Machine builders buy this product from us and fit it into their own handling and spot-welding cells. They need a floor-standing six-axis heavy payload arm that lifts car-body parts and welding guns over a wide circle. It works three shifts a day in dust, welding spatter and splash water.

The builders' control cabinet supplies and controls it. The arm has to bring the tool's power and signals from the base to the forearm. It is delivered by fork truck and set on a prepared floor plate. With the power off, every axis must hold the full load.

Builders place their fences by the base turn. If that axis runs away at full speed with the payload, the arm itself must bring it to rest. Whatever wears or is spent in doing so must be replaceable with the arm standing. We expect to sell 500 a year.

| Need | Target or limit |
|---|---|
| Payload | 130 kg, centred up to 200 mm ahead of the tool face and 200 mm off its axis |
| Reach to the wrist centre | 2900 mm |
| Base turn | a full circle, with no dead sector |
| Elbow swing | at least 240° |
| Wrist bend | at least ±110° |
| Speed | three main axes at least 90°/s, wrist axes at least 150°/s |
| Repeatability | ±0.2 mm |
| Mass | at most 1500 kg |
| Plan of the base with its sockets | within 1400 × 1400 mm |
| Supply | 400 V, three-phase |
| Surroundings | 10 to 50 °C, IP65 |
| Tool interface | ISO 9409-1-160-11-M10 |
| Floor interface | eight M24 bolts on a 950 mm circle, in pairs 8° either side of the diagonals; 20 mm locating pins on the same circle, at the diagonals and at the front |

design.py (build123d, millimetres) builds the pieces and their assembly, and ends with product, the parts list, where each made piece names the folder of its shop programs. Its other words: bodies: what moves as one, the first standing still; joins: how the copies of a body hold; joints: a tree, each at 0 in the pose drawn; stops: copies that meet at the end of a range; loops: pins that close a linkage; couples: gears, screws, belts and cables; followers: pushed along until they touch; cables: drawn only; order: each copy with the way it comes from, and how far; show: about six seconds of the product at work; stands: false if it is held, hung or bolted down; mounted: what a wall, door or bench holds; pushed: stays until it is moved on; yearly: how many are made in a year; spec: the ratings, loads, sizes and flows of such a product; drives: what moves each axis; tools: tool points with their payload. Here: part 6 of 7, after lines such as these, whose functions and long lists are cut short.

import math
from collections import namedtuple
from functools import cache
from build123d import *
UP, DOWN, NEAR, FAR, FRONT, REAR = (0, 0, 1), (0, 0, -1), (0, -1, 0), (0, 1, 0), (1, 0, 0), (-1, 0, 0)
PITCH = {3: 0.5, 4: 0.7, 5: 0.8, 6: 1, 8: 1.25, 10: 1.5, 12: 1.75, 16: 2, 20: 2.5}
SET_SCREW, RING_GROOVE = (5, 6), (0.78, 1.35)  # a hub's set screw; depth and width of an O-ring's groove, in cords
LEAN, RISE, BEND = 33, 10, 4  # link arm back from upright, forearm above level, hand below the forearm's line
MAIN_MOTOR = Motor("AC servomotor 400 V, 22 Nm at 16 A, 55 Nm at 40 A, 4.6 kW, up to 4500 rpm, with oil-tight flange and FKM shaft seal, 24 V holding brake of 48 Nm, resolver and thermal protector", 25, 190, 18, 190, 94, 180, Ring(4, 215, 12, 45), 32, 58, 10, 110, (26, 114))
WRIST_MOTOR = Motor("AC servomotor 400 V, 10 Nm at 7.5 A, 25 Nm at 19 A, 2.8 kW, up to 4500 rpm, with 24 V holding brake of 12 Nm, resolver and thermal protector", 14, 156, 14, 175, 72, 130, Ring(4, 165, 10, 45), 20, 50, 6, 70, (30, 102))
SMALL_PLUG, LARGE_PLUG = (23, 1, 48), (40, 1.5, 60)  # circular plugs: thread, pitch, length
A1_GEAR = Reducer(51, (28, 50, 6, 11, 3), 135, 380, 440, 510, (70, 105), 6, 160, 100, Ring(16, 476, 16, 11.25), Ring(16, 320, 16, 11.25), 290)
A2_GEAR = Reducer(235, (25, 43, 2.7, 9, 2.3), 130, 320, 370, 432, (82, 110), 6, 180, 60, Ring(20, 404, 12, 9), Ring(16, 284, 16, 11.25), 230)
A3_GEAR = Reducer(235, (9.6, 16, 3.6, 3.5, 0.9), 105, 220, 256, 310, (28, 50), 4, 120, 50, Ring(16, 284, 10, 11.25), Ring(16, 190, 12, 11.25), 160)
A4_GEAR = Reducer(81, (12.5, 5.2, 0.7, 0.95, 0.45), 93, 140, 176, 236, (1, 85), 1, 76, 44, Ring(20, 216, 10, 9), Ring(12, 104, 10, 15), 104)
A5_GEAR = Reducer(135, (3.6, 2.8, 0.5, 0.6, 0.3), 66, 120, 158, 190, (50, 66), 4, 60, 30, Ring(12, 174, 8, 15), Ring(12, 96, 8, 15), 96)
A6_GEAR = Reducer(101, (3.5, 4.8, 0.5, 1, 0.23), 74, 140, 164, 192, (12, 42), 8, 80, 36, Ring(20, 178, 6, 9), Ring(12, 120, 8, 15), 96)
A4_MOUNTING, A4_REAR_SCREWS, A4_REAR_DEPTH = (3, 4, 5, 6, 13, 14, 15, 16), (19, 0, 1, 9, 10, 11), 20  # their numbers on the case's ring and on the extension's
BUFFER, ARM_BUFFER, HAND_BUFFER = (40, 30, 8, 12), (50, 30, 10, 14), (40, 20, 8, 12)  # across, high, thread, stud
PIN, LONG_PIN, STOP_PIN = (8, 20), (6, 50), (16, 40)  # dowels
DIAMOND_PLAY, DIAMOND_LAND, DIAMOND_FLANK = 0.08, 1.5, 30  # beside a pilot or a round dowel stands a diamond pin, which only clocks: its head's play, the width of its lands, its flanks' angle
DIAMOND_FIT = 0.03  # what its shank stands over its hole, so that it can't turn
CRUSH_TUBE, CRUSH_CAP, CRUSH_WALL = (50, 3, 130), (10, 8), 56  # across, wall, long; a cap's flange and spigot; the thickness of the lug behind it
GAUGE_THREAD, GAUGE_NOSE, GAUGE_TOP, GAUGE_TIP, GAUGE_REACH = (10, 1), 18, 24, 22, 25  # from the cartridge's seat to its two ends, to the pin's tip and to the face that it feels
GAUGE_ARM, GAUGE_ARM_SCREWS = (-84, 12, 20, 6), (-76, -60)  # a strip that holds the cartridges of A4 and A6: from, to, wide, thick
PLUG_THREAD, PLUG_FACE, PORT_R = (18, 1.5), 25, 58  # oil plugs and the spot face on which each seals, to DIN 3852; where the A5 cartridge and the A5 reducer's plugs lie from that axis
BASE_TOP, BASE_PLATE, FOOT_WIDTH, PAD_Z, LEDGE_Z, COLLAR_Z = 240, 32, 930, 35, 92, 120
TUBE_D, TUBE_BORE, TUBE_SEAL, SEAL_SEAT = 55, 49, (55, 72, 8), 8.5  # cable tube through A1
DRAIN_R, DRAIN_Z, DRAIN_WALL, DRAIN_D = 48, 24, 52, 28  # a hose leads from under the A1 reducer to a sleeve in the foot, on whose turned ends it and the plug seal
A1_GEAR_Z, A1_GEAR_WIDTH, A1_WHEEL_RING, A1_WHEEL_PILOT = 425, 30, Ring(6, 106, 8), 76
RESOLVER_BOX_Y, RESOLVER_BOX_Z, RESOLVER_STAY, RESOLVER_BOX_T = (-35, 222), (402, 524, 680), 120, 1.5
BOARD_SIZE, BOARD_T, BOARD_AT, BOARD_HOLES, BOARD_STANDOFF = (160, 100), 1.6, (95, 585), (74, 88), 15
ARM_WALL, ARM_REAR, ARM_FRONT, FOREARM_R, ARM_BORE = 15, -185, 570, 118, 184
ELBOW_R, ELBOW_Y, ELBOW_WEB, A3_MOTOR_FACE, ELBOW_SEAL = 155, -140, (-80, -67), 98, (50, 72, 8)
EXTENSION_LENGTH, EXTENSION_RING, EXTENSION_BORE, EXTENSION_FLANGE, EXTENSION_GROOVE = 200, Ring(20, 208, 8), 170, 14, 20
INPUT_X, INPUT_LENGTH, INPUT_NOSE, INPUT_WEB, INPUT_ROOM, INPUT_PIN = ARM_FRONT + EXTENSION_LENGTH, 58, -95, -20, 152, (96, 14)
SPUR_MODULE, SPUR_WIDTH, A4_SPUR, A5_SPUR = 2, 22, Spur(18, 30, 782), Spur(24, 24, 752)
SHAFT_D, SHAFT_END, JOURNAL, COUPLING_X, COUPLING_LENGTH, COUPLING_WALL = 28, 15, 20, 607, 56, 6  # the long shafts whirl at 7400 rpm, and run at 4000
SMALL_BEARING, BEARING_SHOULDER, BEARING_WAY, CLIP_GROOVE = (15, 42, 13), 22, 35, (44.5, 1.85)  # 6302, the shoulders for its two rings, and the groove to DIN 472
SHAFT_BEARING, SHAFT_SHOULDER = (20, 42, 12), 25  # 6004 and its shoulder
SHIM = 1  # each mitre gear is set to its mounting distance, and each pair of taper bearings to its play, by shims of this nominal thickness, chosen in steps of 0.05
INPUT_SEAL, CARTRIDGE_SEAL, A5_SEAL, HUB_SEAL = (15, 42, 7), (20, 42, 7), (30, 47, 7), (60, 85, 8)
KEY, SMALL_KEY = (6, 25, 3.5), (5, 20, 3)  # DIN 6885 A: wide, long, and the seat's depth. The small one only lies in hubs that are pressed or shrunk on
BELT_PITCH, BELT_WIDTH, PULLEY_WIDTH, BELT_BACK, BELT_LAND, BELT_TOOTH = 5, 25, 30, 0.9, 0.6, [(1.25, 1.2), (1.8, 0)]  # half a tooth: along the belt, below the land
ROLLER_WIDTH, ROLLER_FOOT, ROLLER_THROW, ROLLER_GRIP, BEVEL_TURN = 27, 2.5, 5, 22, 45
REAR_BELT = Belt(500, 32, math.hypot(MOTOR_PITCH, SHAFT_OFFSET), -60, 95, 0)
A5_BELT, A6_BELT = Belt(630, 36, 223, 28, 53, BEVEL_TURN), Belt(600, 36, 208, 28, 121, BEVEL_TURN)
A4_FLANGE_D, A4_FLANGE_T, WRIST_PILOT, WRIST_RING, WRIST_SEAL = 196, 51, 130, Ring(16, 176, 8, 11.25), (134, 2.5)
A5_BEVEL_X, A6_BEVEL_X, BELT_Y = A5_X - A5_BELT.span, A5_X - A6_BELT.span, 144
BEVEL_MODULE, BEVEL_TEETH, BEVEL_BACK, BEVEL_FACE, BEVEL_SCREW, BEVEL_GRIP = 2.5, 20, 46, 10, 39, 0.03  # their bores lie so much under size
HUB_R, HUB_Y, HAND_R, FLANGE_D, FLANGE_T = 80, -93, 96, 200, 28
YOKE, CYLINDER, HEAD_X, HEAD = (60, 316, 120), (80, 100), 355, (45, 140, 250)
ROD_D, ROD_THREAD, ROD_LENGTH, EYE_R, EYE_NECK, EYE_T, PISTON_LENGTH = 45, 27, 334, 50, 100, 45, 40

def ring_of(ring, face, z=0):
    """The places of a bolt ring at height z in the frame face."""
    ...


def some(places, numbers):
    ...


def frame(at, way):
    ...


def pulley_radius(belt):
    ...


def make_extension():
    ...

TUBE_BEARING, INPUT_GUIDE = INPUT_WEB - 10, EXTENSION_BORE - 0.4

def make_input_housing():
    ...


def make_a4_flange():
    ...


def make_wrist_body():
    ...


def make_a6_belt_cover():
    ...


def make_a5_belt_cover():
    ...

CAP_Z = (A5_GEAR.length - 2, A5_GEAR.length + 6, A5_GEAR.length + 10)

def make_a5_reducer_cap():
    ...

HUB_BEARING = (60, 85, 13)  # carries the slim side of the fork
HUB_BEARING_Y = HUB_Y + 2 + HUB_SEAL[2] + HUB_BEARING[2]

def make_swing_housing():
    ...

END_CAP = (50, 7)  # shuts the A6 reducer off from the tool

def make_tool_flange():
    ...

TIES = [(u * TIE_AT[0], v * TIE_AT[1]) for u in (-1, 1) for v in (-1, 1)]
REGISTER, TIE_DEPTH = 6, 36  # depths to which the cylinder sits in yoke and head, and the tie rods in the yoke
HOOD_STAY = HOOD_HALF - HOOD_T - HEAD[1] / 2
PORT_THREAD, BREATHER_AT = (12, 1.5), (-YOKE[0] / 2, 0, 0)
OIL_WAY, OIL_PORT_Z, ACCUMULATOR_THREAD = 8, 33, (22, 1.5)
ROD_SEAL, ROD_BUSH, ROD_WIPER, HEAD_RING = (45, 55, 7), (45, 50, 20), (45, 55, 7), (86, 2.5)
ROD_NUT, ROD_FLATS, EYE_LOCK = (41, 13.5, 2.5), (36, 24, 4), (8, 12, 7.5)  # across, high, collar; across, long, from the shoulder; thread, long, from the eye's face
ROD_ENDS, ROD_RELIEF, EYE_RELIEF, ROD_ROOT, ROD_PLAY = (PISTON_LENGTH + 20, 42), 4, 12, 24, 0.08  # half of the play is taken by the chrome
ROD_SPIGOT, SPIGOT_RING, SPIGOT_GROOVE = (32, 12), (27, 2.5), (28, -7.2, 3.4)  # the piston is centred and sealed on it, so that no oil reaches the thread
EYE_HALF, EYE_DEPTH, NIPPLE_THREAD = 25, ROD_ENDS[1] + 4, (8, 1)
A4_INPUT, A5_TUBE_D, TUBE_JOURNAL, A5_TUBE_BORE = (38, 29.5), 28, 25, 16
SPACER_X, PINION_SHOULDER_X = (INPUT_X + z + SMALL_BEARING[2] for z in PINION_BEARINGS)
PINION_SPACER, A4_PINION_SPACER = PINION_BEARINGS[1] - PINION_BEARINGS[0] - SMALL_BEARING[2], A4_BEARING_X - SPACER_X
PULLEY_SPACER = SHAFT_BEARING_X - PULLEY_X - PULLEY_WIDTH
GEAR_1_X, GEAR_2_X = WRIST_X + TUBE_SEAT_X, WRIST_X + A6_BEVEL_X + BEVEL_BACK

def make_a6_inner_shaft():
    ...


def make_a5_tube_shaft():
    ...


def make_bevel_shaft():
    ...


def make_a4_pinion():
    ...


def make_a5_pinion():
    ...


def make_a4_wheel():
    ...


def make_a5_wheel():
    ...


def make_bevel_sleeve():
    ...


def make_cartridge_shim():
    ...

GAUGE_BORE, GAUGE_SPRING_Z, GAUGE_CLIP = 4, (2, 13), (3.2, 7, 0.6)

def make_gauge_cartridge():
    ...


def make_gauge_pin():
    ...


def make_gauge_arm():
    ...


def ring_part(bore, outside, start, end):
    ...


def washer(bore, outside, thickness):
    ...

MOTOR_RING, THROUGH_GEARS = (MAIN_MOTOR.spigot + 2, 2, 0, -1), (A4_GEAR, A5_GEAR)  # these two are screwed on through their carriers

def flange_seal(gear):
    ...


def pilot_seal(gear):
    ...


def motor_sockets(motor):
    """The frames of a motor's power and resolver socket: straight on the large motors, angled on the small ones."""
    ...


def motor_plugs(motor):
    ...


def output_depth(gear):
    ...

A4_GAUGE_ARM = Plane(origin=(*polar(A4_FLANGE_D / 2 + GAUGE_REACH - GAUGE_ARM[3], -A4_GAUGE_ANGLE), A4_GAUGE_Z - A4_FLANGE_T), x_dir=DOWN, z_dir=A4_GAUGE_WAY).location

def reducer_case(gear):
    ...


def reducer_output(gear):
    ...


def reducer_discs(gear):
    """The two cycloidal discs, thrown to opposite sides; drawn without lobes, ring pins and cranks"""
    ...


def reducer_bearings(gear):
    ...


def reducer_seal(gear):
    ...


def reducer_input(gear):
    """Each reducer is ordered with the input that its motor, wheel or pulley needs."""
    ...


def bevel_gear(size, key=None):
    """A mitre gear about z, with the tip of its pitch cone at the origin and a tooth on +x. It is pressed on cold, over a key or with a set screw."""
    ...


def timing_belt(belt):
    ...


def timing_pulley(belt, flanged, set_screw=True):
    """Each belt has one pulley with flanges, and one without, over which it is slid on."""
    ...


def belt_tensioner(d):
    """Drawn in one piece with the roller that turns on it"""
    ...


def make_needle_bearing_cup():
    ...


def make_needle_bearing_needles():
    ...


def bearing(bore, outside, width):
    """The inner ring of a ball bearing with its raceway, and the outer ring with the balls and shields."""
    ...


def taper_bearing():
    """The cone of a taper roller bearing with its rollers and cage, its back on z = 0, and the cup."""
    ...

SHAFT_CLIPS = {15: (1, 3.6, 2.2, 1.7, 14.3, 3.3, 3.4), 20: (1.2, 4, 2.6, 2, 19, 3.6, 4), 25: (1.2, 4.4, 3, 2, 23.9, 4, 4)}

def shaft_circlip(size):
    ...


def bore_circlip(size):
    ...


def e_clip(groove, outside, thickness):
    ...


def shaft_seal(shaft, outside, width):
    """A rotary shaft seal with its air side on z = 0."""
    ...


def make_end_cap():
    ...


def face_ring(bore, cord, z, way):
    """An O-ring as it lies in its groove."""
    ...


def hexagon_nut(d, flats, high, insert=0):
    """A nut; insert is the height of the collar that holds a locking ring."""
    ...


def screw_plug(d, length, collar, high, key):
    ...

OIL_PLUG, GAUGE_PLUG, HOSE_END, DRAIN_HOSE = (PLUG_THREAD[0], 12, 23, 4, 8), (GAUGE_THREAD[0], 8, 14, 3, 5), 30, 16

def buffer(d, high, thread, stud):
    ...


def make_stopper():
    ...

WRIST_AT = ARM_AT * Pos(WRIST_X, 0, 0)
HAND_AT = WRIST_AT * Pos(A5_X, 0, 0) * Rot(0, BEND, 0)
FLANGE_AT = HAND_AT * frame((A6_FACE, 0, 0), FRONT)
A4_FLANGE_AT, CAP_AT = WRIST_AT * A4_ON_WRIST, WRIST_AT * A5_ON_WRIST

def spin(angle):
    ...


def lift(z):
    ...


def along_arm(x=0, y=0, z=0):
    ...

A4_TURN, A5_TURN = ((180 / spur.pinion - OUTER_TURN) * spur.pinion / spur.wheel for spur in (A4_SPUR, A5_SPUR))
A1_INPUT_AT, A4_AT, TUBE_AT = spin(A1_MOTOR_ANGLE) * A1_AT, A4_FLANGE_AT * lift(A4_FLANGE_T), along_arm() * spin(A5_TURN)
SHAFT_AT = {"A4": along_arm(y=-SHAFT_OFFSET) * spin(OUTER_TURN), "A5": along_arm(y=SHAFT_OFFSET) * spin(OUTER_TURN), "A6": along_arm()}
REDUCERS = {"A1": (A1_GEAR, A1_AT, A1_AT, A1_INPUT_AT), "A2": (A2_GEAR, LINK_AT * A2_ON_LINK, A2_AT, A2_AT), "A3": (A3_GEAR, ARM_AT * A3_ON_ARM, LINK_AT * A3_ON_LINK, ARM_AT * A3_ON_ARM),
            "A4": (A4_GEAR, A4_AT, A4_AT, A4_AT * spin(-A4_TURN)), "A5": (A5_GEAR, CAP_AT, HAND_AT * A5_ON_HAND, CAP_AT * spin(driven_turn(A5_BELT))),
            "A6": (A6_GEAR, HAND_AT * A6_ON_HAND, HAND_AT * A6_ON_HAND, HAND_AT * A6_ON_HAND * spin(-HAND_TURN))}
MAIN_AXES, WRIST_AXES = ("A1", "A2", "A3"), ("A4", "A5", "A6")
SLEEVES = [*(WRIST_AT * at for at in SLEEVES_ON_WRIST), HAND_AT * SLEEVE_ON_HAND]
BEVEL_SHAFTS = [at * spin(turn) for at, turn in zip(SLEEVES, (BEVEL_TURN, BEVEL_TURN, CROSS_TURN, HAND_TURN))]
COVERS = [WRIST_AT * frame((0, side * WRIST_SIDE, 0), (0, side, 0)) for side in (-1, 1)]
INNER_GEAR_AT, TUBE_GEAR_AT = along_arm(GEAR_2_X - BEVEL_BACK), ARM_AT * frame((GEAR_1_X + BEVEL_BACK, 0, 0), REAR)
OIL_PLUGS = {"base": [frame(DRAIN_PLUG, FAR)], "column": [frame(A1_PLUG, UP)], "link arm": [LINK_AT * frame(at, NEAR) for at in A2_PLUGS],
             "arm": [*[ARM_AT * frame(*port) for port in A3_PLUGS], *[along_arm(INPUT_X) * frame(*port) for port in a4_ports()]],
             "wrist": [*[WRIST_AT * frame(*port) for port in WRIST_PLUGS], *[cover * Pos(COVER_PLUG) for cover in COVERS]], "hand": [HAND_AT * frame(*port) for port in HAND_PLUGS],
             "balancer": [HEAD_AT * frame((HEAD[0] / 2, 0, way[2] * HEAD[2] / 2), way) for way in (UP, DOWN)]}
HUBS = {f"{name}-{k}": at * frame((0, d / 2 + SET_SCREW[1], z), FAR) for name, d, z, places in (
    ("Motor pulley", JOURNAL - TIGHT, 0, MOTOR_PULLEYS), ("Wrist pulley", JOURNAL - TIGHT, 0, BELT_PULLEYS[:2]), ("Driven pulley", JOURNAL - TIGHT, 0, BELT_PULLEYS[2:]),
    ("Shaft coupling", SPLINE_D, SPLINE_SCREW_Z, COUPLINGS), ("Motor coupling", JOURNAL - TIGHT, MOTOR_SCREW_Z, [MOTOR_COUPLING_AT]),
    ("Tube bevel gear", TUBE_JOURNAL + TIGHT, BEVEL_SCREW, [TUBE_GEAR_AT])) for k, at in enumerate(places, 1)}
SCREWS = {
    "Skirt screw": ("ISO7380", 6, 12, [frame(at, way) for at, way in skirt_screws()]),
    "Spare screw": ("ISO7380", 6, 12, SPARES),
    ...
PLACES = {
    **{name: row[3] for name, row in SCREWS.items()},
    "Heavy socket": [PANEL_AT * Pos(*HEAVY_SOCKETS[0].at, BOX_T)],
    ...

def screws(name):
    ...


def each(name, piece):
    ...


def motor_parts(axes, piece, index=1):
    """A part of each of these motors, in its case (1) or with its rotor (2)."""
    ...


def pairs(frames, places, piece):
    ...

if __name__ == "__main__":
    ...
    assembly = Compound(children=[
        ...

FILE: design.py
        along_arm(ARM_FRONT) * make_extension(),  # Extension-1
        along_arm(INPUT_X) * make_input_housing(),  # Input housing-1
        SHAFT_AT["A4"] * make_a4_pinion(),  # A4 pinion-1
        SHAFT_AT["A5"] * make_a5_pinion(),  # A5 pinion-1
        along_arm(A4_SPUR.x) * spin(A4_TURN) * make_a4_wheel(),  # A4 wheel-1
        TUBE_AT * lift(A5_SPUR.x) * make_a5_wheel(),  # A5 wheel-1
        TUBE_AT * lift(A5_SPUR.x - SHAFT_CLIPS[TUBE_JOURNAL][0]) * shaft_circlip(TUBE_JOURNAL),  # Wheel circlip-1
        *each("Input seal", shaft_seal(*INPUT_SEAL)),  # Input seal
        *each("Small bearing", bearing(*SMALL_BEARING)[0]),  # Small bearing inner ring
        *each("Small bearing", bearing(*SMALL_BEARING)[1]),  # Small bearing outer ring
        *each("Bore circlip", bore_circlip(42)),  # Bore circlip
        *each("Small shaft circlip", shaft_circlip(15)),  # Small shaft circlip
        SHAFT_AT["A4"] * lift(SPACER_X) * washer(JOURNAL + 0.1, SHAFT_SHOULDER, A4_PINION_SPACER),  # A4 pinion spacer-1
        SHAFT_AT["A5"] * lift(SPACER_X) * washer(SHAFT_END + 0.1, BEARING_SHOULDER, PINION_SPACER),  # Pinion spacer-1
        *each("Inner shaft shim", washer(SHAFT_END + 0.1, 21, SHIM)),  # Inner shaft shim
        TUBE_AT * make_a5_tube_shaft(),  # A5 tube shaft-1
        along_arm() * make_a6_inner_shaft(),  # A6 inner shaft-1
        *each("Needle bearing cup", make_needle_bearing_cup()),  # Needle bearing cup
        *each("Needle bearing needles", make_needle_bearing_needles()),  # Needle bearing needles
        along_arm(INPUT_X + TUBE_BEARING) * bearing(25, 42, 9)[0],  # Rear tube bearing inner ring-1
        along_arm(INPUT_X + TUBE_BEARING) * bearing(25, 42, 9)[1],  # Rear tube bearing outer ring-1
        along_arm(GEAR_1_X - 17) * bearing(25, 62, 17)[0],  # Front tube bearing inner ring-1
        along_arm(GEAR_1_X - 17) * bearing(25, 62, 17)[1],  # Front tube bearing outer ring-1
        HAND_AT * frame((0, HUB_BEARING_Y, 0), NEAR) * bearing(*HUB_BEARING)[0],  # Hub bearing inner ring-1
        HAND_AT * frame((0, HUB_BEARING_Y, 0), NEAR) * bearing(*HUB_BEARING)[1],  # Hub bearing outer ring-1
        HAND_AT * frame((0, HUB_Y + 1, 0), FAR) * shaft_seal(*HUB_SEAL),  # Hub seal-1
        along_arm(GEAR_1_X - 19 - SHIM) * bore_circlip(62),  # Tube bearing circlip-1
        *each("Tube bearing shim", washer(50, 61.9, SHIM)),  # Tube bearing shim
        REDUCERS["A4"][1] * reducer_case(A4_GEAR),  # A4 reducer case-1
        REDUCERS["A4"][2] * reducer_output(A4_GEAR),  # A4 reducer output-1
        REDUCERS["A4"][3] * reducer_input(A4_GEAR),  # A4 reducer input-1
        REDUCERS["A4"][1] * reducer_seal(A4_GEAR),  # A4 reducer seal-1
        *pairs([REDUCERS["A4"][2]], *reducer_discs(A4_GEAR)),  # A4 reducer disc
        *pairs([REDUCERS["A4"][1]], *reducer_bearings(A4_GEAR)),  # A4 reducer bearing
        WRIST_AT * make_wrist_body(),  # Wrist body-1
        A4_FLANGE_AT * make_a4_flange(),  # A4 flange-1
        A4_FLANGE_AT * face_ring(*WRIST_SEAL, 0, 1),  # Wrist O-ring-1
        TUBE_GEAR_AT * bevel_gear(TUBE_JOURNAL),  # Tube bevel gear-1
        INNER_GEAR_AT * bevel_gear(SHAFT_END, SMALL_KEY),  # Inner bevel gear-1
        *each("Bevel gear", bevel_gear(JOURNAL, KEY)),  # Bevel gear
        *pairs(SLEEVES, [Pos()], make_bevel_sleeve()),  # Bevel sleeve
        *pairs(BEVEL_SHAFTS, [Pos()], make_bevel_shaft()),  # Bevel shaft
        *each("Cartridge bearing", taper_bearing()[0]),  # Cartridge bearing inner ring
        *each("Cartridge bearing", taper_bearing()[1]),  # Cartridge bearing outer ring
        *each("Cone shim", washer(JOURNAL + 0.1, 28, SHIM)),  # Cone shim
        *each("Cartridge shim", make_cartridge_shim()),  # Cartridge shim
        *each("Cartridge seal", shaft_seal(*CARTRIDGE_SEAL)),  # Cartridge seal
        *each("Wrist pulley", timing_pulley(A5_BELT, True)),  # Wrist pulley
        *each("Driven pulley", timing_pulley(A5_BELT, False)),  # Driven pulley
        *each("Belt tensioner", belt_tensioner(A5_BELT.roller)),  # Belt tensioner
        SLEEVES[0] * lift(BELT_Y) * timing_belt(A5_BELT),  # A5 belt-1
        SLEEVES[1] * lift(BELT_Y) * timing_belt(A6_BELT),  # A6 belt-1
        CAP_AT * make_a5_reducer_cap(),  # A5 reducer cap-1
        CAP_AT * frame((0, 0, CAP_Z[2]), DOWN) * shaft_seal(*A5_SEAL),  # A5 input seal-1
        *each("Cap plug", screw_plug(*GAUGE_PLUG)),  # Cap plug
        COVERS[0] * make_a6_belt_cover(),  # A6 belt cover-1
        COVERS[1] * make_a5_belt_cover(),  # A5 belt cover-1

        REDUCERS["A5"][1] * reducer_case(A5_GEAR),  # A5 reducer case-1
        REDUCERS["A5"][2] * reducer_output(A5_GEAR),  # A5 reducer output-1
        REDUCERS["A5"][3] * reducer_input(A5_GEAR),  # A5 reducer input-1
        REDUCERS["A5"][1] * reducer_seal(A5_GEAR),  # A5 reducer seal-1
        *pairs([REDUCERS["A5"][2]], *reducer_discs(A5_GEAR)),  # A5 reducer disc
        *pairs([REDUCERS["A5"][1]], *reducer_bearings(A5_GEAR)),  # A5 reducer bearing
        HAND_AT * make_swing_housing(),  # Swing housing-1
        *each("Hand buffer", buffer(*HAND_BUFFER)),  # Hand buffer
        REDUCERS["A6"][1] * reducer_case(A6_GEAR),  # A6 reducer case-1
        REDUCERS["A6"][2] * reducer_output(A6_GEAR),  # A6 reducer output-1
        REDUCERS["A6"][3] * reducer_input(A6_GEAR),  # A6 reducer input-1
        REDUCERS["A6"][1] * reducer_seal(A6_GEAR),  # A6 reducer seal-1
        *pairs([REDUCERS["A6"][2]], *reducer_discs(A6_GEAR)),  # A6 reducer disc
        *pairs([REDUCERS["A6"][1]], *reducer_bearings(A6_GEAR)),  # A6 reducer bearing
        FLANGE_AT * make_tool_flange(),  # Tool flange-1
        FLANGE_AT * lift(FLANGE_T - 8 - END_CAP[1]) * make_end_cap(),  # End cap-1
        *each("Gauge cartridge", make_gauge_cartridge()),  # Gauge cartridge
        *each("Gauge pin", make_gauge_pin()),  # Gauge pin
        *each("Gauge spring", ring_part(5.7, 6.5, *GAUGE_SPRING_Z)),  # Gauge spring
        *each("Gauge clip", e_clip(*GAUGE_CLIP)),  # Gauge clip
        *each("Gauge plug", screw_plug(*GAUGE_PLUG)),  # Gauge plug
        *each("Gauge arm", make_gauge_arm()),  # Gauge arm
        *each("Oil plug", screw_plug(*OIL_PLUG)),  # Oil plug
        REDUCERS["A1"][1] * face_ring(*flange_seal(A1_GEAR)),  # A1 case O-ring-1
        REDUCERS["A1"][2] * face_ring(*pilot_seal(A1_GEAR)),  # A1 output O-ring-1
        REDUCERS["A2"][1] * face_ring(*flange_seal(A2_GEAR)),  # A2 case O-ring-1
        REDUCERS["A2"][2] * face_ring(*pilot_seal(A2_GEAR)),  # A2 output O-ring-1
        REDUCERS["A3"][1] * face_ring(*flange_seal(A3_GEAR)),  # A3 case O-ring-1
        REDUCERS["A3"][2] * face_ring(*pilot_seal(A3_GEAR)),  # A3 output O-ring-1
        REDUCERS["A4"][1] * face_ring(*flange_seal(A4_GEAR)),  # A4 case O-ring-1
        REDUCERS["A4"][2] * face_ring(*pilot_seal(A4_GEAR)),  # A4 output O-ring-1
        REDUCERS["A5"][1] * face_ring(*flange_seal(A5_GEAR)),  # A5 case O-ring-1
        REDUCERS["A5"][2] * face_ring(*pilot_seal(A5_GEAR)),  # A5 output O-ring-1
        REDUCERS["A6"][1] * face_ring(*flange_seal(A6_GEAR)),  # A6 case O-ring-1
        REDUCERS["A6"][2] * face_ring(*pilot_seal(A6_GEAR)),  # A6 output O-ring-1
        *motor_parts(MAIN_AXES, face_ring(*MOTOR_RING)),  # Motor O-ring
        *each("Stopper", make_stopper()),  # Stopper
        *screws("Skirt screw"),  # Skirt screw
        *screws("Spare screw"),  # Spare screw
        *each("Spare nut", hexagon_nut(6, 10, 5.2, 1.8)),  # Spare nut
        *screws("Box screw"),  # Box screw
        *screws("Earth screw"),  # Earth screw
        *screws("Bonding screw"),  # Bonding screw
        *screws("Panel screw"),  # Panel screw
        *screws("Socket screw"),  # Socket screw
        *screws("Bracket screw"),  # Bracket screw
        *screws("Crush tube screw"),  # Crush tube screw
        *screws("A1 output screw"),  # A1 output screw
        *screws("A1 case screw"),  # A1 case screw
        *screws("A1 wheel screw"),  # A1 wheel screw
        *screws("A1 pinion screw"),  # A1 pinion screw
        *screws("Main motor screw"),  # Main motor screw
        *screws("A2 output screw"),  # A2 output screw
        *screws("A2 case screw"),  # A2 case screw
        *screws("A2 stop screw"),  # A2 stop screw
        *screws("Trunnion screw"),  # Trunnion screw
        *screws("Pocket bolt"),  # Pocket bolt
        *screws("Resolver box screw"),  # Resolver box screw
        *screws("Board screw"),  # Board screw
        *screws("Tie rod"),  # Tie rod
        *each("Tie nut", hexagon_nut(16, 24, 14.8)),  # Tie nut
        *screws("Balancer cover screw"),  # Balancer cover screw
        *screws("Eye lock screw"),  # Eye lock screw
        *screws("Eye pin screw"),  # Eye pin screw
        *screws("Clamp screw"),  # Clamp screw
        *screws("A3 output screw"),  # A3 output screw
        *screws("A3 case screw"),  # A3 case screw
        *screws("A3 stop screw"),  # A3 stop screw
        *screws("Motor plate screw"),  # Motor plate screw
        *screws("Wrist motor screw"),  # Wrist motor screw
        *screws("Set screw"),  # Set screw
        *screws("Tensioner screw"),  # Tensioner screw
        *screws("Pulley screw"),  # Pulley screw
        *screws("Guard screw"),  # Guard screw
        *screws("Gauge arm screw"),  # Gauge arm screw
        *screws("Extension screw"),  # Extension screw
        *screws("A4 case screw"),  # A4 case screw
        *screws("Input housing screw"),  # Input housing screw
        *screws("A4 output screw"),  # A4 output screw
        *screws("A4 carrier screw"),  # A4 carrier screw
        *screws("Cartridge screw"),  # Cartridge screw
        *screws("A5 case screw"),  # A5 case screw
        *screws("A5 output screw"),  # A5 output screw
        *screws("Cover screw"),  # Cover screw
        *screws("A6 case screw"),  # A6 case screw
        *screws("Flange screw"),  # Flange screw
    ])


# ---------------------------------------------------------------- The product
ORANGE, BLACK, STEEL = "#ee6a1c paint", "black paint", "steel"


def made(name, material, finish, **more):
    return {name: {"folder": name.lower().replace(" ", "_"), "material": material, "finish": finish, **more}}


def bought(name, what, material, finish, grams, **more):
    return {name: {"bought": what, "material": material, "finish": finish, "grams": round(grams, 1), **more}}


def thread(male, d, pitch, start, end):
    return {"male": male, "d": d, "pitch": pitch, "from": list(start), "to": list(end)}


def stud(size, start, end, male=True):
    return thread(male, *size, (0, 0, start), (0, 0, end))


def ring_threads(ring, start, end):
    return [thread(False, ring.size, PITCH[ring.size], a, b) for a, b in zip(ring_of(ring, Pos(), start), ring_of(ring, Pos(), end))]


def reducer_pieces(axis):
    gear = REDUCERS[axis][0]
    what, (case, output, shaft, disc, race) = f"cycloidal reducer with main bearings, case {gear.flange} x {gear.length}, ratio {gear.ratio}", (1000 * kg for kg in gear.kg)
    top, arm = A1_GEAR_Z - BASE_TOP, [thread(False, 6, PITCH[6], *((A4_GAUGE_ARM * Pos(x, 0, z)).position for z in (0, -13))) for x in GAUGE_ARM_SCREWS]
    rear = some(ring_threads(EXTENSION_RING, gear.flange_z[1], gear.flange_z[1] - A4_REAR_DEPTH), A4_REAR_SCREWS)
    return {**bought(f"{axis} reducer case", what, STEEL, ORANGE, case, threads=arm + rear if gear is A4_GEAR else []),
            **bought(f"{axis} reducer output", what, STEEL, ORANGE, output, threads=[] if gear in THROUGH_GEARS else ring_threads(gear.output_ring, 0, output_depth(gear))),
            **bought(f"{axis} reducer input", what, STEEL, STEEL, shaft, threads=ring_threads(A1_WHEEL_RING, top, top - 22) if gear is A1_GEAR else []),
            **bought(f"{axis} reducer disc", what, STEEL, STEEL, disc), **bought(f"{axis} reducer bearing", what, STEEL, STEEL, race),
            **bought(f"{axis} reducer seal", what, "rubber FKM", "black rubber", 0.008 * case),
            **ring_piece(f"{axis} case O-ring", *flange_seal(gear)), **ring_piece(f"{axis} output O-ring", *pilot_seal(gear))}


def motor_pieces(size, motor):
    grams, sockets = 1000 * motor.kg, [thread(True, *plug[:2], at.position, (at * lift(12)).position) for at, plug in zip(motor_sockets(motor), motor_plugs(motor))]
    end = [stud((12, PITCH[12]), motor.shaft_length, motor.shaft_length - 28, False)] * (motor is MAIN_MOTOR)
    return {**bought(f"{size} motor case", motor.name, "aluminium", "#23262c paint", 0.26 * grams, threads=sockets), **bought(f"{size} motor stator", motor.name, "copper", "copper", 0.36 * grams),
            **bought(f"{size} motor rotor", motor.name, STEEL, STEEL, 0.22 * grams, threads=end), **bought(f"{size} motor brake", motor.name, STEEL, "blackened steel", 0.11 * grams),
            **bought(f"{size} motor resolver", motor.name, STEEL, "brass", 0.01 * grams), **bought(f"{size} motor bearing", motor.name, STEEL, STEEL, 0.02 * grams)}


def hub_thread(bore, z, outside):
    return [thread(False, SET_SCREW[0], PITCH[SET_SCREW[0]], (0, outside, z), (0, bore / 2, z))]


def pulley_piece(name, belt, kind, grams, set_screw=True):
    return bought(name, f"timing pulley AT5, {belt.teeth} teeth, {BELT_WIDTH} mm belt, {kind}, bore {JOURNAL}, keyway {KEY[0]}{', tapped M5' * set_screw}", STEEL, "blackened steel", grams,
                  threads=hub_thread(JOURNAL, 0, pulley_radius(belt) - 2) * set_screw)


def bevel_piece(name, bore, kind, grams, **more):
    return bought(name, f"mitre gear, module {BEVEL_MODULE}, {BEVEL_TEETH} teeth, hardened, bore {bore} R7, {kind}", STEEL, STEEL, grams, **more)


def seal_piece(name, size, grams, rubber="NBR"):
    """A lip of NBR runs at 4 m/s here, and one of FKM, which bears 20, at up to 10.3."""
    return bought(name, "rotary shaft seal DIN 3760 A {} x {} x {}, {}".format(*size, rubber), f"rubber {rubber}", "black rubber", grams)


def buffer_piece(name, size, grams):
    return bought(name, "stop buffer {} x {}, polyurethane, stud M{} x {}".format(*size), "TPU", "black rubber", grams, threads=[stud((size[2], PITCH[size[2]]), 0, -size[3])])


def diamond_piece(name, d, length, shank, grams):
    return bought(name, f"diamond locating pin, hardened, shank {d + DIAMOND_FIT:g} +-0.005 x {shank:g}, head {d - DIAMOND_PLAY:g} x {length - shank:g} with lands of {DIAMOND_LAND}", STEEL, STEEL, grams)


def ring_piece(name, bore, cord, *_):
    return {name: {"bought": f"ORING {bore}x{cord}"}}


def bearing_pieces(name, what, grams=0, inner=0.3):
    return {f"{name} {ring} ring": {"bought": what, **({"material": "bearing steel", "finish": STEEL, "grams": round(grams * share, 1)} if grams else {})} for ring, share in (("inner", inner), ("outer", 1 - inner))}


def standoff_piece(name, d, length):
    return bought(name, f"hexagon standoff M{d} x {length:g}, male and female", STEEL, "zinc steel", 0.4 * length, threads=[stud((d, PITCH[d]), 0, -2 * d), stud((d, PITCH[d]), length, length - 2.4 * d, False)])


# The foundry delivers all A356 castings solution treated and aged (T6), before any machining; the shop's own furnace has no step for it
IRON, LIGHT_ALLOY, SHEET, ALLOY_STEEL, GEAR_STEEL = "ductile iron", "aluminium A356", "steel DC01", "alloy steel 42CrMo4", "case-hardening steel 16MnCr5"
ROD_THREADS = (ROD_THREAD, 2)
PIECES = {
    **made("Base frame", IRON, ORANGE), **made("Column", IRON, ORANGE), **made("Link arm", LIGHT_ALLOY, ORANGE), **made("Arm", LIGHT_ALLOY, ORANGE), **made("Extension", LIGHT_ALLOY, ORANGE),
    **made("Input housing", LIGHT_ALLOY, ORANGE), **made("Wrist body", IRON, ORANGE), **made("Swing housing", LIGHT_ALLOY, ORANGE), **made("A5 belt cover", LIGHT_ALLOY, ORANGE),
    **made("A6 belt cover", LIGHT_ALLOY, ORANGE), **made("Motor plate", "aluminium 6061-T6", ORANGE), **made("Tool flange", ALLOY_STEEL, "blackened steel"),
    **made("Skirt", SHEET, BLACK), **made("Far skirt", SHEET, BLACK), **made("Connector box", SHEET, BLACK), **made("Connector panel", SHEET, BLACK), **made("Supply plate", SHEET, BLACK), **made("Signal plate", SHEET, BLACK),
    **made("Gauge bracket", "mild steel S235", BLACK), **made("Resolver box", SHEET, BLACK), **made("Resolver board", "FR4", "green"),
    **{name: piece for part in ("Box end", "Box frame", "Resolver side", "Conduit side") for name, piece in made(part, SHEET, BLACK).items()},
    **made("Box gasket", "foam", "black rubber"), **made("Resolver gasket", "foam", "black rubber"), **made("Plug guard", "mild steel S235", "zinc steel"),
    **made("Trailing stop", "structural steel S355", BLACK), **made("Dog pin", ALLOY_STEEL, "blackened steel"), **made("A3 screw ring", "steel C45", ORANGE),
    **made("Crush tube", "mild steel S235", "blackened steel"), **made("Crush cap", "mild steel S235", "blackened steel", threads=[stud((10, PITCH[10]), 0, sum(CRUSH_CAP), False)]),
    **made("A4 flange", "steel C45", ORANGE), **made("A5 reducer cap", "steel C45", STEEL), **made("Gauge pin", "tool steel O1", STEEL), **made("Gauge arm", "mild steel S235", "zinc steel"),
    **made("Pocket floor", "structural steel S355", "zinc steel"), **made("Pocket roof", "structural steel S355", "zinc steel"), **made("A2 stop", "mild steel S235", BLACK), **made("A3 stop", "mild steel S235", BLACK),
    **made("Drain sleeve", "free-cutting steel 11SMnPb30", "blackened steel", threads=[stud(PLUG_THREAD, 0, -DRAIN_WALL, False)]), **made("Cartridge shim", SHEET, STEEL),
    **made("Cable tube", "mild steel S235", STEEL), **made("Gauge cartridge", "free-cutting steel 11SMnPb30", "zinc steel", threads=[stud(GAUGE_THREAD, -2, -GAUGE_NOSE), stud(GAUGE_THREAD, GAUGE_TOP, GAUGE_TOP - 10, False)]),
    **made("Yoke", "steel C45", "blackened steel", threads=[thread(False, 16, PITCH[16], (YOKE[0] / 2, y, z), (YOKE[0] / 2 - TIE_DEPTH, y, z)) for y, z in TIES]),
    **made("Cylinder tube", "structural steel S355", STEEL), **made("Cylinder head", "steel C45", "blackened steel"),
    **made("Piston rod", ALLOY_STEEL, "chrome", threads=[stud(ROD_THREADS, -ROD_SPIGOT[1] - ROD_RELIEF, -ROD_ENDS[0]), stud(ROD_THREADS, ROD_LENGTH + EYE_RELIEF, ROD_LENGTH + ROD_ENDS[1])]),
    **made("Piston", "cast iron", STEEL, threads=[stud(ROD_THREADS, 0, PISTON_LENGTH - ROD_SPIGOT[1], False)]),
    **made("Rod eye", "structural steel S355", "blackened steel", threads=[thread(False, *ROD_THREADS, (-EYE_NECK, 0, EYE_T / 2), (EYE_DEPTH - EYE_NECK, 0, EYE_T / 2))]),
    **made("Trunnion pin", ALLOY_STEEL, ORANGE), **made("Eye pin", ALLOY_STEEL, ORANGE), **made("Balancer cover", "ABS", "black plastic"),
    **{name: piece for part in ("A1 wheel", "A1 pinion", "A4 wheel", "A5 wheel", "A4 pinion", "A5 pinion") for name, piece in made(part, GEAR_STEEL, STEEL).items()},
    **{name: piece for part in ("Outer drive shaft", "Middle drive shaft", "A5 tube shaft", "Bevel shaft") for name, piece in made(part, ALLOY_STEEL, STEEL).items()},
    **{name: piece for part in ("A6 inner shaft", "Shaft coupling", "Motor coupling", "Bevel sleeve") for name, piece in made(part, "steel C45", STEEL).items()},
    **{name: piece for axis in REDUCERS for name, piece in reducer_pieces(axis).items()}, **motor_pieces("Main", MAIN_MOTOR), **motor_pieces("Wrist", WRIST_MOTOR),
    **bought("Main motor seal", MAIN_MOTOR.name, "rubber FKM", "black rubber", 16),
    **{name: {"bought": f"{standard} M{d}x{length}", "finish": ORANGE if name in ("A3 output screw", "A4 case screw", "A4 output screw", "Cover screw", "A6 case screw", "Eye pin screw") else "blackened steel"}
       for name, (standard, d, length, _) in SCREWS.items()},
    **bought("Extension screw", "socket cap screw M8x35 with captive hardened washer 15 x 1.6, ISO 10644, class 10.9", STEEL, ORANGE, 21, threads=[stud((8, PITCH[8]), -7, -35)]),
    "Dowel": {"bought": "ISO2338 {}x{}".format(*PIN)}, **diamond_piece("Diamond pin", *PIN, PIN[1] / 2, 6), **diamond_piece("Guide dowel", *LONG_PIN, INPUT_PIN[1], 8),
    **bought("Stop dowel", "slotted spring pin ISO 8752 {} x {}, heavy duty".format(*STOP_PIN), "spring steel", "blackened spring steel", 35),
    **bearing_pieces("Shaft bearing", "BEARING 6004"), **bearing_pieces("Small bearing", "ball bearing 6302, 15 x 42 x 13", 82), **bearing_pieces("Rear tube bearing", "ball bearing 6905, 25 x 42 x 9", 42),
    **bearing_pieces("Front tube bearing", "ball bearing 6305, 25 x 62 x 17", 230), **bearing_pieces("Hub bearing", "ball bearing 6912, 60 x 85 x 13", 200),
    **bearing_pieces("Rear bearing", "ball bearing 6304-2RS, 20 x 52 x 15, greased for life", 145), **bearing_pieces("Cartridge bearing", "taper roller bearing 32004 X, 20 x 42 x 15", 100, 0.65),
    **bearing_pieces("Eye bearing", "full complement cylindrical roller bearing SL04 5008-PP, 40 x 68 x 38, sealed, with grease groove", 540),
    **{name: piece for part, size, grams in (("Cone shim", "20 x 28", 2.3), ("Inner shaft shim", "15 x 21", 1.3), ("Tube bearing shim", "50 x 62", 8.2))
       for name, piece in bought(part, f"shim rings DIN 988 {size}, a pack of {SHIM} nominal", STEEL, STEEL, grams).items()},
    **{name: piece for part, what, grams in (("Small shaft circlip", "shaft circlip DIN 471 15 x 1, groove 14.3 x 1.1", 0.7), ("Drive shaft circlip", "shaft circlip DIN 471 20 x 1.2, groove 19 x 1.3", 1.3),
                                            ("Bore circlip", "bore circlip DIN 472 42 x 1.75, groove 44.5 x 1.85", 5.4), ("Rear bearing circlip", "bore circlip DIN 472 52 x 2, groove 55 x 2.15", 8.2),
                                            ("Wheel circlip", "shaft circlip DIN 471 25 x 1.2, groove 23.9 x 1.3", 1.9),
                                            ("Tube bearing circlip", "bore circlip DIN 472 62 x 2, groove 65 x 2.15", 11)) for name, piece in bought(part, what, "spring steel", "blackened spring steel", grams, flexible=True).items()},
    "Tie nut": {"bought": "ISO4032 M16", "finish": "blackened steel"}, "Spare nut": {"bought": "ISO7040 M6"}, "Gauge clip": {"bought": f"DIN6799 {GAUGE_CLIP[0]}"},
    **bought("Gauge spring", "compression spring, wire 0.4, outside 6.5, free length 18, 7 coils, closed ends", "spring steel", STEEL, 0.2),
    **{name: piece for part in ("Gauge plug", "Cap plug") for name, piece in bought(part, "screw plug M10x1 with captive NBR seal, steel, hexagon socket 5", STEEL, "zinc steel", 7, threads=[stud(GAUGE_THREAD, 0, -GAUGE_PLUG[1])]).items()},
    "Housing nut": {"bought": "CLINCH M4"}, "Panel nut": {"bought": "CLINCH M5"}, "Clinch nut": {"bought": "CLINCH M6"},
    **bought("Earth terminal", "crimp ring terminal M6, bare, 4-6 mm2", "copper, tinned", "tin", 1.7), **bought("Lock washer", "toothed lock washer DIN 6797 A 6.4", "spring steel", "zinc steel", 0.3),
    **bought("Key", "parallel key DIN6885 A 6 x 6 x 25, steel C45", "steel C45", STEEL, 6.7), **bought("Small key", "parallel key DIN6885 A 5 x 5 x 20, steel C45", "steel C45", STEEL, 3.7),
    **bought("Pinion spacer", f"spacer sleeve 15.1 x {BEARING_SHOULDER} x {PINION_SPACER}", STEEL, STEEL, 49),
    **bought("A4 pinion spacer", f"spacer sleeve 20.1 x {SHAFT_SHOULDER} x {A4_PINION_SPACER}", STEEL, STEEL, 44),
    **bought("Pulley spacer", f"spacer sleeve 20.1 x {SHAFT_SHOULDER} x {PULLEY_SPACER}", STEEL, STEEL, 14), **bought("Pulley washer", "heavy washer 8.4 x 28 x 5, hardened", STEEL, "blackened steel", 22),
    **bevel_piece("Bevel gear", JOURNAL, "keyway 6", 210), **bevel_piece("Inner bevel gear", SHAFT_END, "keyway 5", 240),
    **bevel_piece("Tube bevel gear", TUBE_JOURNAL, "tapped M5", 180, threads=hub_thread(TUBE_JOURNAL, BEVEL_SCREW, 20)),
    **pulley_piece("Rear pulley", REAR_BELT, "two flanges", 360, False), **pulley_piece("Motor pulley", REAR_BELT, "no flanges", 350),
    **pulley_piece("Wrist pulley", A5_BELT, "two flanges", 490), **pulley_piece("Driven pulley", A5_BELT, "no flanges", 470),
    **{name: piece for part, belt, grams in (("Belt tensioner", A5_BELT, 115), ("Rear tensioner", REAR_BELT, 420))
       for name, piece in bought(part, f"eccentric tensioning roller {abs(belt.roller)} x {ROLLER_WIDTH} on sealed bearings, throw {ROLLER_THROW}, for an M6 screw", STEEL, STEEL, grams).items()},
    **{name: piece for part, belt in (("Rear belt", REAR_BELT), ("A5 belt", A5_BELT), ("A6 belt", A6_BELT))
       for name, piece in bought(part, f"timing belt AT5 Gen III, polyurethane with steel cords, {BELT_WIDTH} wide, {belt.length} long", "TPU", "red plastic", 0.09 * belt.length, flexible=True).items()},
    **bought("A1 pinion washer", "heavy washer 13 x 40 x 8, hardened", STEEL, "blackened steel", 70),
    **seal_piece("Cable tube seal", TUBE_SEAL, 32), **seal_piece("A3 input seal", ELBOW_SEAL, 45, "FKM"), **seal_piece("Input seal", INPUT_SEAL, 17), **seal_piece("Cartridge seal", CARTRIDGE_SEAL, 15),
    **seal_piece("A5 input seal", A5_SEAL, 18, "FKM"), **seal_piece("Hub seal", HUB_SEAL, 45), **bought("End cap", "sealing end cap 50 x 7, nbr on steel", "rubber NBR", "black rubber", 22),
    **bought("Pivot bush", "wrapped composite bush 40 x 44 x 40", STEEL, "bronze", 80), **bought("Rod bush", "wrapped composite bush 45 x 50 x 20", STEEL, "bronze", 56),
    **{name: piece for part, material, grams in (("cup", "case-hardened sheet steel", 6), ("needles", "bearing steel 100Cr6 needles in a steel cage", 5))
       for name, piece in bought(f"Needle bearing {part}", "drawn cup needle bearing HK1512, 15 x 21 x 12", material, STEEL, grams).items()},
    **bought("Rod seal", "rod seal 45 x 55 x 7, polyurethane", "TPU", "blue plastic", 6), **bought("Rod wiper", "metal-cased rod wiper 45 x 55 x 7, polyurethane", "TPU", "blue plastic", 14),
    **bought("Piston seal", "piston seal 80 x 64.5 x 6.3 to ISO 7425-1, polyurethane slide ring on an NBR energiser, 400 bar", "TPU", "blue plastic", 12),
    **bought("Guide band", "guide tape 9.8 x 1.5, PTFE with bronze, cut from the roll for a bore of 80", "PTFE", "bronze", 11, flexible=True),
    **ring_piece("Head O-ring", *HEAD_RING), **ring_piece("Piston O-ring", *SPIGOT_RING), **ring_piece("Motor O-ring", *MOTOR_RING), **ring_piece("Wrist O-ring", *WRIST_SEAL),
    **bought("Bursting disc", "bursting disc in a screw-in holder, 250 bar, M12x1.5 with captive seal", "stainless steel 316", "stainless steel", 50, threads=[stud(PORT_THREAD, 0, -11)]),
    **bought("Piston nut", "thin self-locking nut M27x2, all metal, class 05", STEEL, STEEL, 100, threads=[stud(ROD_THREADS, 0, sum(ROD_NUT[1:]), False)]),
    **bought("Grease nipple", "grease nipple M8x1 taper, DIN 71412 A, straight", STEEL, "zinc steel", 4, threads=[stud(NIPPLE_THREAD, 0, -5.5)]),
    **bought("Breather", "breather with sintered filter, M12x1.5", "brass", "brass", 25, threads=[stud(PORT_THREAD, 0, -11)]),
    **bought("Pressure switch", "hydraulic pressure switch 24 V, set to open at 45 bar falling, 400 bar, M12x1.5 with captive seal, with moulded cable", STEEL, "zinc steel", 90, threads=[stud(PORT_THREAD, 0, -11)]),
    **bought("Hose end", "crimped hose end for 10 mm oil hose, male M18x1.5 with captive seal", STEEL, "zinc steel", 65, threads=[stud(PLUG_THREAD, 0, -12)]),
    **bought("Accumulator", "hydraulic bladder accumulator 1.2 l, 330 bar, nitrogen, M22x1.5 with captive seal", STEEL, BLACK, 4600, threads=[stud(ACCUMULATOR_THREAD, 0, 16)]),
    **bought("Pressure gauge", "pressure gauge 40 mm, 0 to 400 bar, long back entry M12x1.5 with captive seal", "stainless steel 304", "stainless steel", 170, threads=[stud(PORT_THREAD, 0, -11)]),
    **bought("Filling valve", "hydraulic test coupling, long, with cap, 400 bar, M12x1.5 with captive seal", STEEL, "zinc steel", 120, threads=[stud(PORT_THREAD, 0, -11)]),
    **bought("Oil plug", "screw plug M18x1.5 with captive NBR seal, 400 bar, steel, hexagon socket 8", STEEL, "zinc steel", 33, threads=[stud(PLUG_THREAD, 0, -12)]),
    **buffer_piece("Stop buffer", BUFFER, 70), **buffer_piece("Arm buffer", ARM_BUFFER, 110), **buffer_piece("Hand buffer", HAND_BUFFER, 55),
    **standoff_piece("Box standoff", 5, RESOLVER_STAY), **standoff_piece("Board standoff", 4, BOARD_STANDOFF), **standoff_piece("Cover standoff", 5, HOOD_STAY),
    **bought("Heavy socket", "heavy-duty connector size 24 B, bulkhead housing with gasket, five modules of 4 x 40 A 830 V and one of 12 x 10 A, earth, keyed", "aluminium", "aluminium", 480),
    **bought("Tool socket", "heavy-duty connector size 16 B, bulkhead housing with gasket, 16 contacts of 16 A 500 V, earth, keyed", "aluminium", "aluminium", 330),
    **bought("Round socket", "circular panel socket M23, 12 contacts, 24 V 8 A, keyed, rear thread M20x1.5", "brass", "nickel", 70, threads=[stud((20, 1.5), 0, -14)]),
    **bought("Socket nut", "lock nut M20x1.5", "brass", "nickel", 6, threads=[stud((20, 1.5), 0, -4, False)]),
    **bought("Main power plug", "circular power plug M40, 6 contacts, 70 A 630 V, keyed, with cable grip", "zinc", "nickel", 290, threads=[stud(LARGE_PLUG[:2], 0, 14, False)]),
    **bought("Power plug", "circular power plug M23, 6 contacts, 30 A 630 V, keyed, with cable grip", "zinc", "nickel", 110, threads=[stud(SMALL_PLUG[:2], 0, 14, False)]),
    **bought("Resolver plug", "circular signal plug M23, 12 contacts, keyed, with cable grip", "zinc", "nickel", 100, threads=[stud(SMALL_PLUG[:2], 0, 14, False)]),
    **bought("Conduit grommet", "conduit grommet for 70 mm conduit, hole 78", "rubber EPDM", "black rubber", 95),
    **bought("Harness grommet", "conduit grommet for 52 mm conduit, hole 60, wall 20", "rubber EPDM", "black rubber", 30),
    **bought("Switch grommet", "cable grommet for a cable of 5, hole 14, panel 1.5", "rubber EPDM", "black rubber", 2),
    **bought("Back grommet", "slit multi-cable grommet, hole 70, wall 12, for 7 cables of 7 and 2 of 11", "rubber EPDM", "black rubber", 80),
    **bought("Inlet bush", "slit multi-cable bush, push-in, hole 50, for 8 cables of 11 and 1 of 7", "rubber EPDM", "black rubber", 34),
    **bought("Blind grommet", "rubber grommet, blind, hole 30, panel 4", "rubber EPDM", "black rubber", 8), **bought("Stopper", "rubber stopper for a 6.6 mm hole, 8 long", "rubber NBR", ORANGE, 0.4),
    **bought("Conduit clamp", "hinged conduit clamp 70 mm with foot", "PA6-GF30", "black plastic", 170), **bought("Harness clamp", "hinged conduit clamp 52 mm with foot", "PA6-GF30", "black plastic", 130),
}


def copies(name, *numbers):
    """The names of these copies of a piece, or of all."""
    return [f"{name}-{k}" for k in numbers or range(1, len(PLACES.get(name, [None])) + 1)]


def named(*names):
    """All copies of the pieces named; a name with its number stands for that copy alone."""
    return [copy for name in names for copy in ([name] if name.rsplit("-", 1)[-1].isdigit() else copies(name))]


def group_of(name, size, index):
    return copies(name, *range(size * index + 1, size * index + size + 1))


def reducer_fixed(axis):
    return [f"{axis} reducer case-1", f"{axis} reducer seal-1", *copies(f"{axis} reducer bearing", 1, 2)]


def reducer_carrier(axis):
    return [f"{axis} reducer output-1", *copies(f"{axis} reducer disc", 1, 2)]


def motor_name(axis):
    return ("Main motor", MAIN_AXES.index(axis)) if axis in MAIN_AXES else ("Wrist motor", WRIST_AXES.index(axis))


def motor_fixed(axis):
    name, k = motor_name(axis)
    return [f"{name} {part}-{k + 1}" for part in ("case", "stator", "brake", "resolver", *["seal"] * (axis in MAIN_AXES))] + group_of(f"{name} bearing", 2, k)


def rotor(axis):
    return "{0} rotor-{1}".format(motor_name(axis)[0], motor_name(axis)[1] + 1)


def motor_bolts(axis):
    return group_of(f"{motor_name(axis)[0]} screw", 4, motor_name(axis)[1])


def plugs(axis):
    return [f"{'Main power' if axis in MAIN_AXES else 'Power'} plug-{motor_name(axis)[1] + 1}", f"Resolver plug-{axis[1]}"]


def mounted_motor(axis):
    return motor_fixed(axis) + motor_bolts(axis) + plugs(axis) + [f"Motor O-ring-{axis[1]}"] * (axis in MAIN_AXES)


def cartridge_fixed(k):
    return [f"Bevel sleeve-{k}", f"Cartridge shim-{k}", *group_of("Bore circlip", 2, k + 1), *group_of("Cartridge bearing outer ring", 2, k - 1), *group_of("Cartridge screw", 4, k - 1), *copies("Cartridge seal")[k - 1:k]]


def cartridge_shaft(k):
    return [f"Bevel shaft-{k}", f"Bevel gear-{k}", f"Cone shim-{k}", f"Drive shaft circlip-{k + 3}", *group_of("Cartridge bearing inner ring", 2, k - 1), *copies("Key", 2 * k + 2, 2 * k + 3)]


def outer_shaft(k):
    return [f"Outer drive shaft-{k}", f"A{k + 3} pinion-1",
            *[f"{name}-{k}" for name in ("Rear bearing inner ring", "Shaft bearing inner ring", "Rear pulley", "Pulley spacer", "Pulley washer", "Pulley screw", "Key", "Shaft coupling", "Drive shaft circlip", "Small bearing inner ring", "Small shaft circlip")]]


def gauge_set(k):
    return [*[f"Gauge {part}-{k}" for part in ("cartridge", "pin", "spring", "plug")], *group_of("Gauge clip", 2, k - 1)]


def oil_plugs(body):
    """The numbers of the oil plugs on a body."""
    return [k for k, on in enumerate([name for name, places in OIL_PLUGS.items() for _ in places], 1) if on == body]


MEMBERS = {
    "base": named("Base frame"),
    "trailing stop": named("Trailing stop", "Arm buffer-2", "Arm buffer-3"),
    "column": [*named("Column", "Dog pin", "Cable tube", "A1 case screw", "A2 output screw", "A2 stop", "A2 stop screw", "Stop buffer-1", "Stop buffer-2", "Stop dowel-1", "Stop dowel-2", "Trunnion pin", "Trunnion screw",
                      "Pocket floor-1", "Pocket floor-2", "Pocket roof-1", "Pocket roof-2", "Pocket bolt", "Resolver box", "Resolver side", "Conduit side", "Resolver gasket", "Resolver box screw", "Resolver board",
                      "Board screw", "Box standoff", "Board standoff", "Conduit grommet", "Switch grommet", "Harness grommet", "Back grommet", "A1 case O-ring", "A2 output O-ring", "Conduit clamp-1", "Clamp screw-1"),
               *reducer_fixed("A1"), *reducer_carrier("A2"), *mounted_motor("A1"), *mounted_motor("A2")],
    "link arm": [*named("Link arm", "A2 case screw", "A3 screw ring", "A3 output screw", "Eye pin", "Eye pin screw", "Eye bearing inner ring", "Conduit clamp-2", "Conduit clamp-3", "Clamp screw-2", "Clamp screw-3", "A2 case O-ring", "A3 output O-ring"),
                 *gauge_set(2), *gauge_set(3), *reducer_fixed("A2"), *reducer_carrier("A3")],
    "arm": [*named("Arm", "A3 case screw", "A3 input seal", "A3 stop", "A3 stop screw", "Stop buffer-3", "Stop buffer-4", "Stop dowel-3", "Stop dowel-4", "Arm buffer-1", "Motor plate", "Motor plate screw", "Plug guard",
                   "Guard screw", "Rear belt", "Rear tensioner", "Extension", "Extension screw", "Guide dowel", "Input housing", "Input seal", "Input housing screw", "A4 case screw", "Conduit clamp-4", "Harness clamp", "Clamp screw-4",
                   "Clamp screw-5", "Rear tube bearing outer ring", "A3 case O-ring", "A4 case O-ring", "Gauge arm-1"),
            *gauge_set(4), *group_of("Gauge arm screw", 2, 0), *group_of("Stopper", 8, 0), *group_of("Tensioner screw", 2, 1), "Dowel-1", *copies("Diamond pin", 1, 2),
            *group_of("Rear bearing outer ring", 2, 0), *copies("Rear bearing circlip"), *group_of("Shaft bearing outer ring", 4, 0), *group_of("Small bearing outer ring", 4, 0), *group_of("Bore circlip", 4, 0),
            *reducer_fixed("A3"), *reducer_fixed("A4"), *[copy for axis in ("A3", *WRIST_AXES) for copy in mounted_motor(axis)]],

    "wrist": [*named("Wrist body", "A4 flange", "Wrist O-ring", "Diamond pin-3", "A4 output screw", "A4 carrier screw", "A5 case screw", "A5 reducer cap", "A5 input seal", "Cap plug", "A5 case O-ring", "A5 belt", "A6 belt",
                     "A5 belt cover", "A6 belt cover", "Cover screw", "Front tube bearing outer ring", "Tube bearing circlip", "Tube bearing shim", "Hub bearing inner ring", "A4 output O-ring", "Belt tensioner"),
              *gauge_set(5), *group_of("Tensioner screw", 2, 0), *group_of("Stopper", 8, 1), *reducer_carrier("A4"), *reducer_fixed("A5"), *cartridge_fixed(1), *cartridge_fixed(2), *cartridge_fixed(3)],
    "hand": [*named("Swing housing", "A5 output screw", "A5 output O-ring", "A6 case screw", "A6 case O-ring", "Hub bearing outer ring", "Hub seal", "Hand buffer", "Gauge arm-2"),
             *gauge_set(6), *group_of("Gauge arm screw", 2, 1), *reducer_carrier("A5"), *reducer_fixed("A6"), *cartridge_fixed(4)],
    "flange": [*named("Tool flange", "Flange screw", "End cap", "A6 output O-ring"), *reducer_carrier("A6")],
    "balancer": [*named("Yoke", "Pivot bush-1", "Pivot bush-2", "Cylinder tube", "Cylinder head", "Head O-ring", "Rod seal", "Rod bush", "Rod wiper", "Tie rod", "Tie nut", "Accumulator", "Pressure gauge", "Filling valve",
                        "Bursting disc", "Pressure switch", "Breather", "Cover standoff", "Balancer cover-1", "Balancer cover-2", "Balancer cover screw", "Blind grommet"), *group_of("Spare screw", 4, 1), *group_of("Spare nut", 4, 1)],
    "balancer rod": named("Piston rod", "Piston", "Piston seal", "Guide band", "Piston O-ring", "Piston nut", "Rod eye", "Eye lock screw", "Eye bearing outer ring", "Grease nipple"),
    "A1 input": named("A1 reducer input", "A1 wheel", "A1 wheel screw"),
    "A1 rotor": named(rotor("A1"), "A1 pinion", "A1 pinion washer", "A1 pinion screw"),
    "A2 rotor": named(rotor("A2"), "A2 reducer input"),
    "A3 rotor": named(rotor("A3"), "A3 reducer input"),
    "A4 input": named("A4 reducer input", "A4 wheel"),
    "A4 shaft": [*outer_shaft(1), *named("Shaft bearing inner ring-4", "A4 pinion spacer")],
    "A4 rotor": named(rotor("A4"), "Motor pulley-1"),
    "A5 input": named("A5 reducer input", "Driven pulley-2"),
    "A5 bevel": [*cartridge_shaft(1), "Wrist pulley-1"],
    "A5 tube": named("A5 tube shaft", "A5 wheel", "Wheel circlip", "Tube bevel gear", "Needle bearing cup", "Needle bearing needles", "Rear tube bearing inner ring", "Front tube bearing inner ring", "Small key-2"),
    "A5 shaft": [*outer_shaft(2), *named("Small bearing inner ring-4", "Pinion spacer")],
    "A5 rotor": named(rotor("A5"), "Motor pulley-2"),
    "A6 input": [*cartridge_shaft(4), "A6 reducer input-1"],
    "A6 cross shaft": [*cartridge_shaft(3), "Driven pulley-1"],
    "A6 bevel": [*cartridge_shaft(2), "Wrist pulley-2"],
    "A6 rotor": [*named(rotor("A6"), "Motor coupling", "Middle drive shaft", "Key-3", "Shaft bearing inner ring-3", "Drive shaft circlip-3", "Shaft coupling-3", "A6 inner shaft", "Inner bevel gear", "Small key-1",
                        "Small bearing inner ring-3", "Inner shaft shim"), *copies("Small shaft circlip", 3, 4, 5)],
}
SET_SCREWS = dict(zip(HUBS, copies("Set screw")))
BODIES = {name: [*body, *(SET_SCREWS[hub] for hub in body if hub in HUBS), *(f"Oil plug-{k}" for k in oil_plugs(name))] for name, body in MEMBERS.items()}


def way(at, direction=UP):
    """A direction of the frame at, in the product's frame."""
    return [round(v, 6) for v in (at * Pos(direction)).position - at.position]


def hinge(name, on, moves, at, direction=UP, **more):
    return {"name": name, "type": "hinge", "on": on, "moves": moves, "at": list(at.position), "axis": way(at, direction), **more}


A2_NOW, A3_NOW = -90 - LEAN, 90 + LEAN - RISE  # the controller's angles in this pose
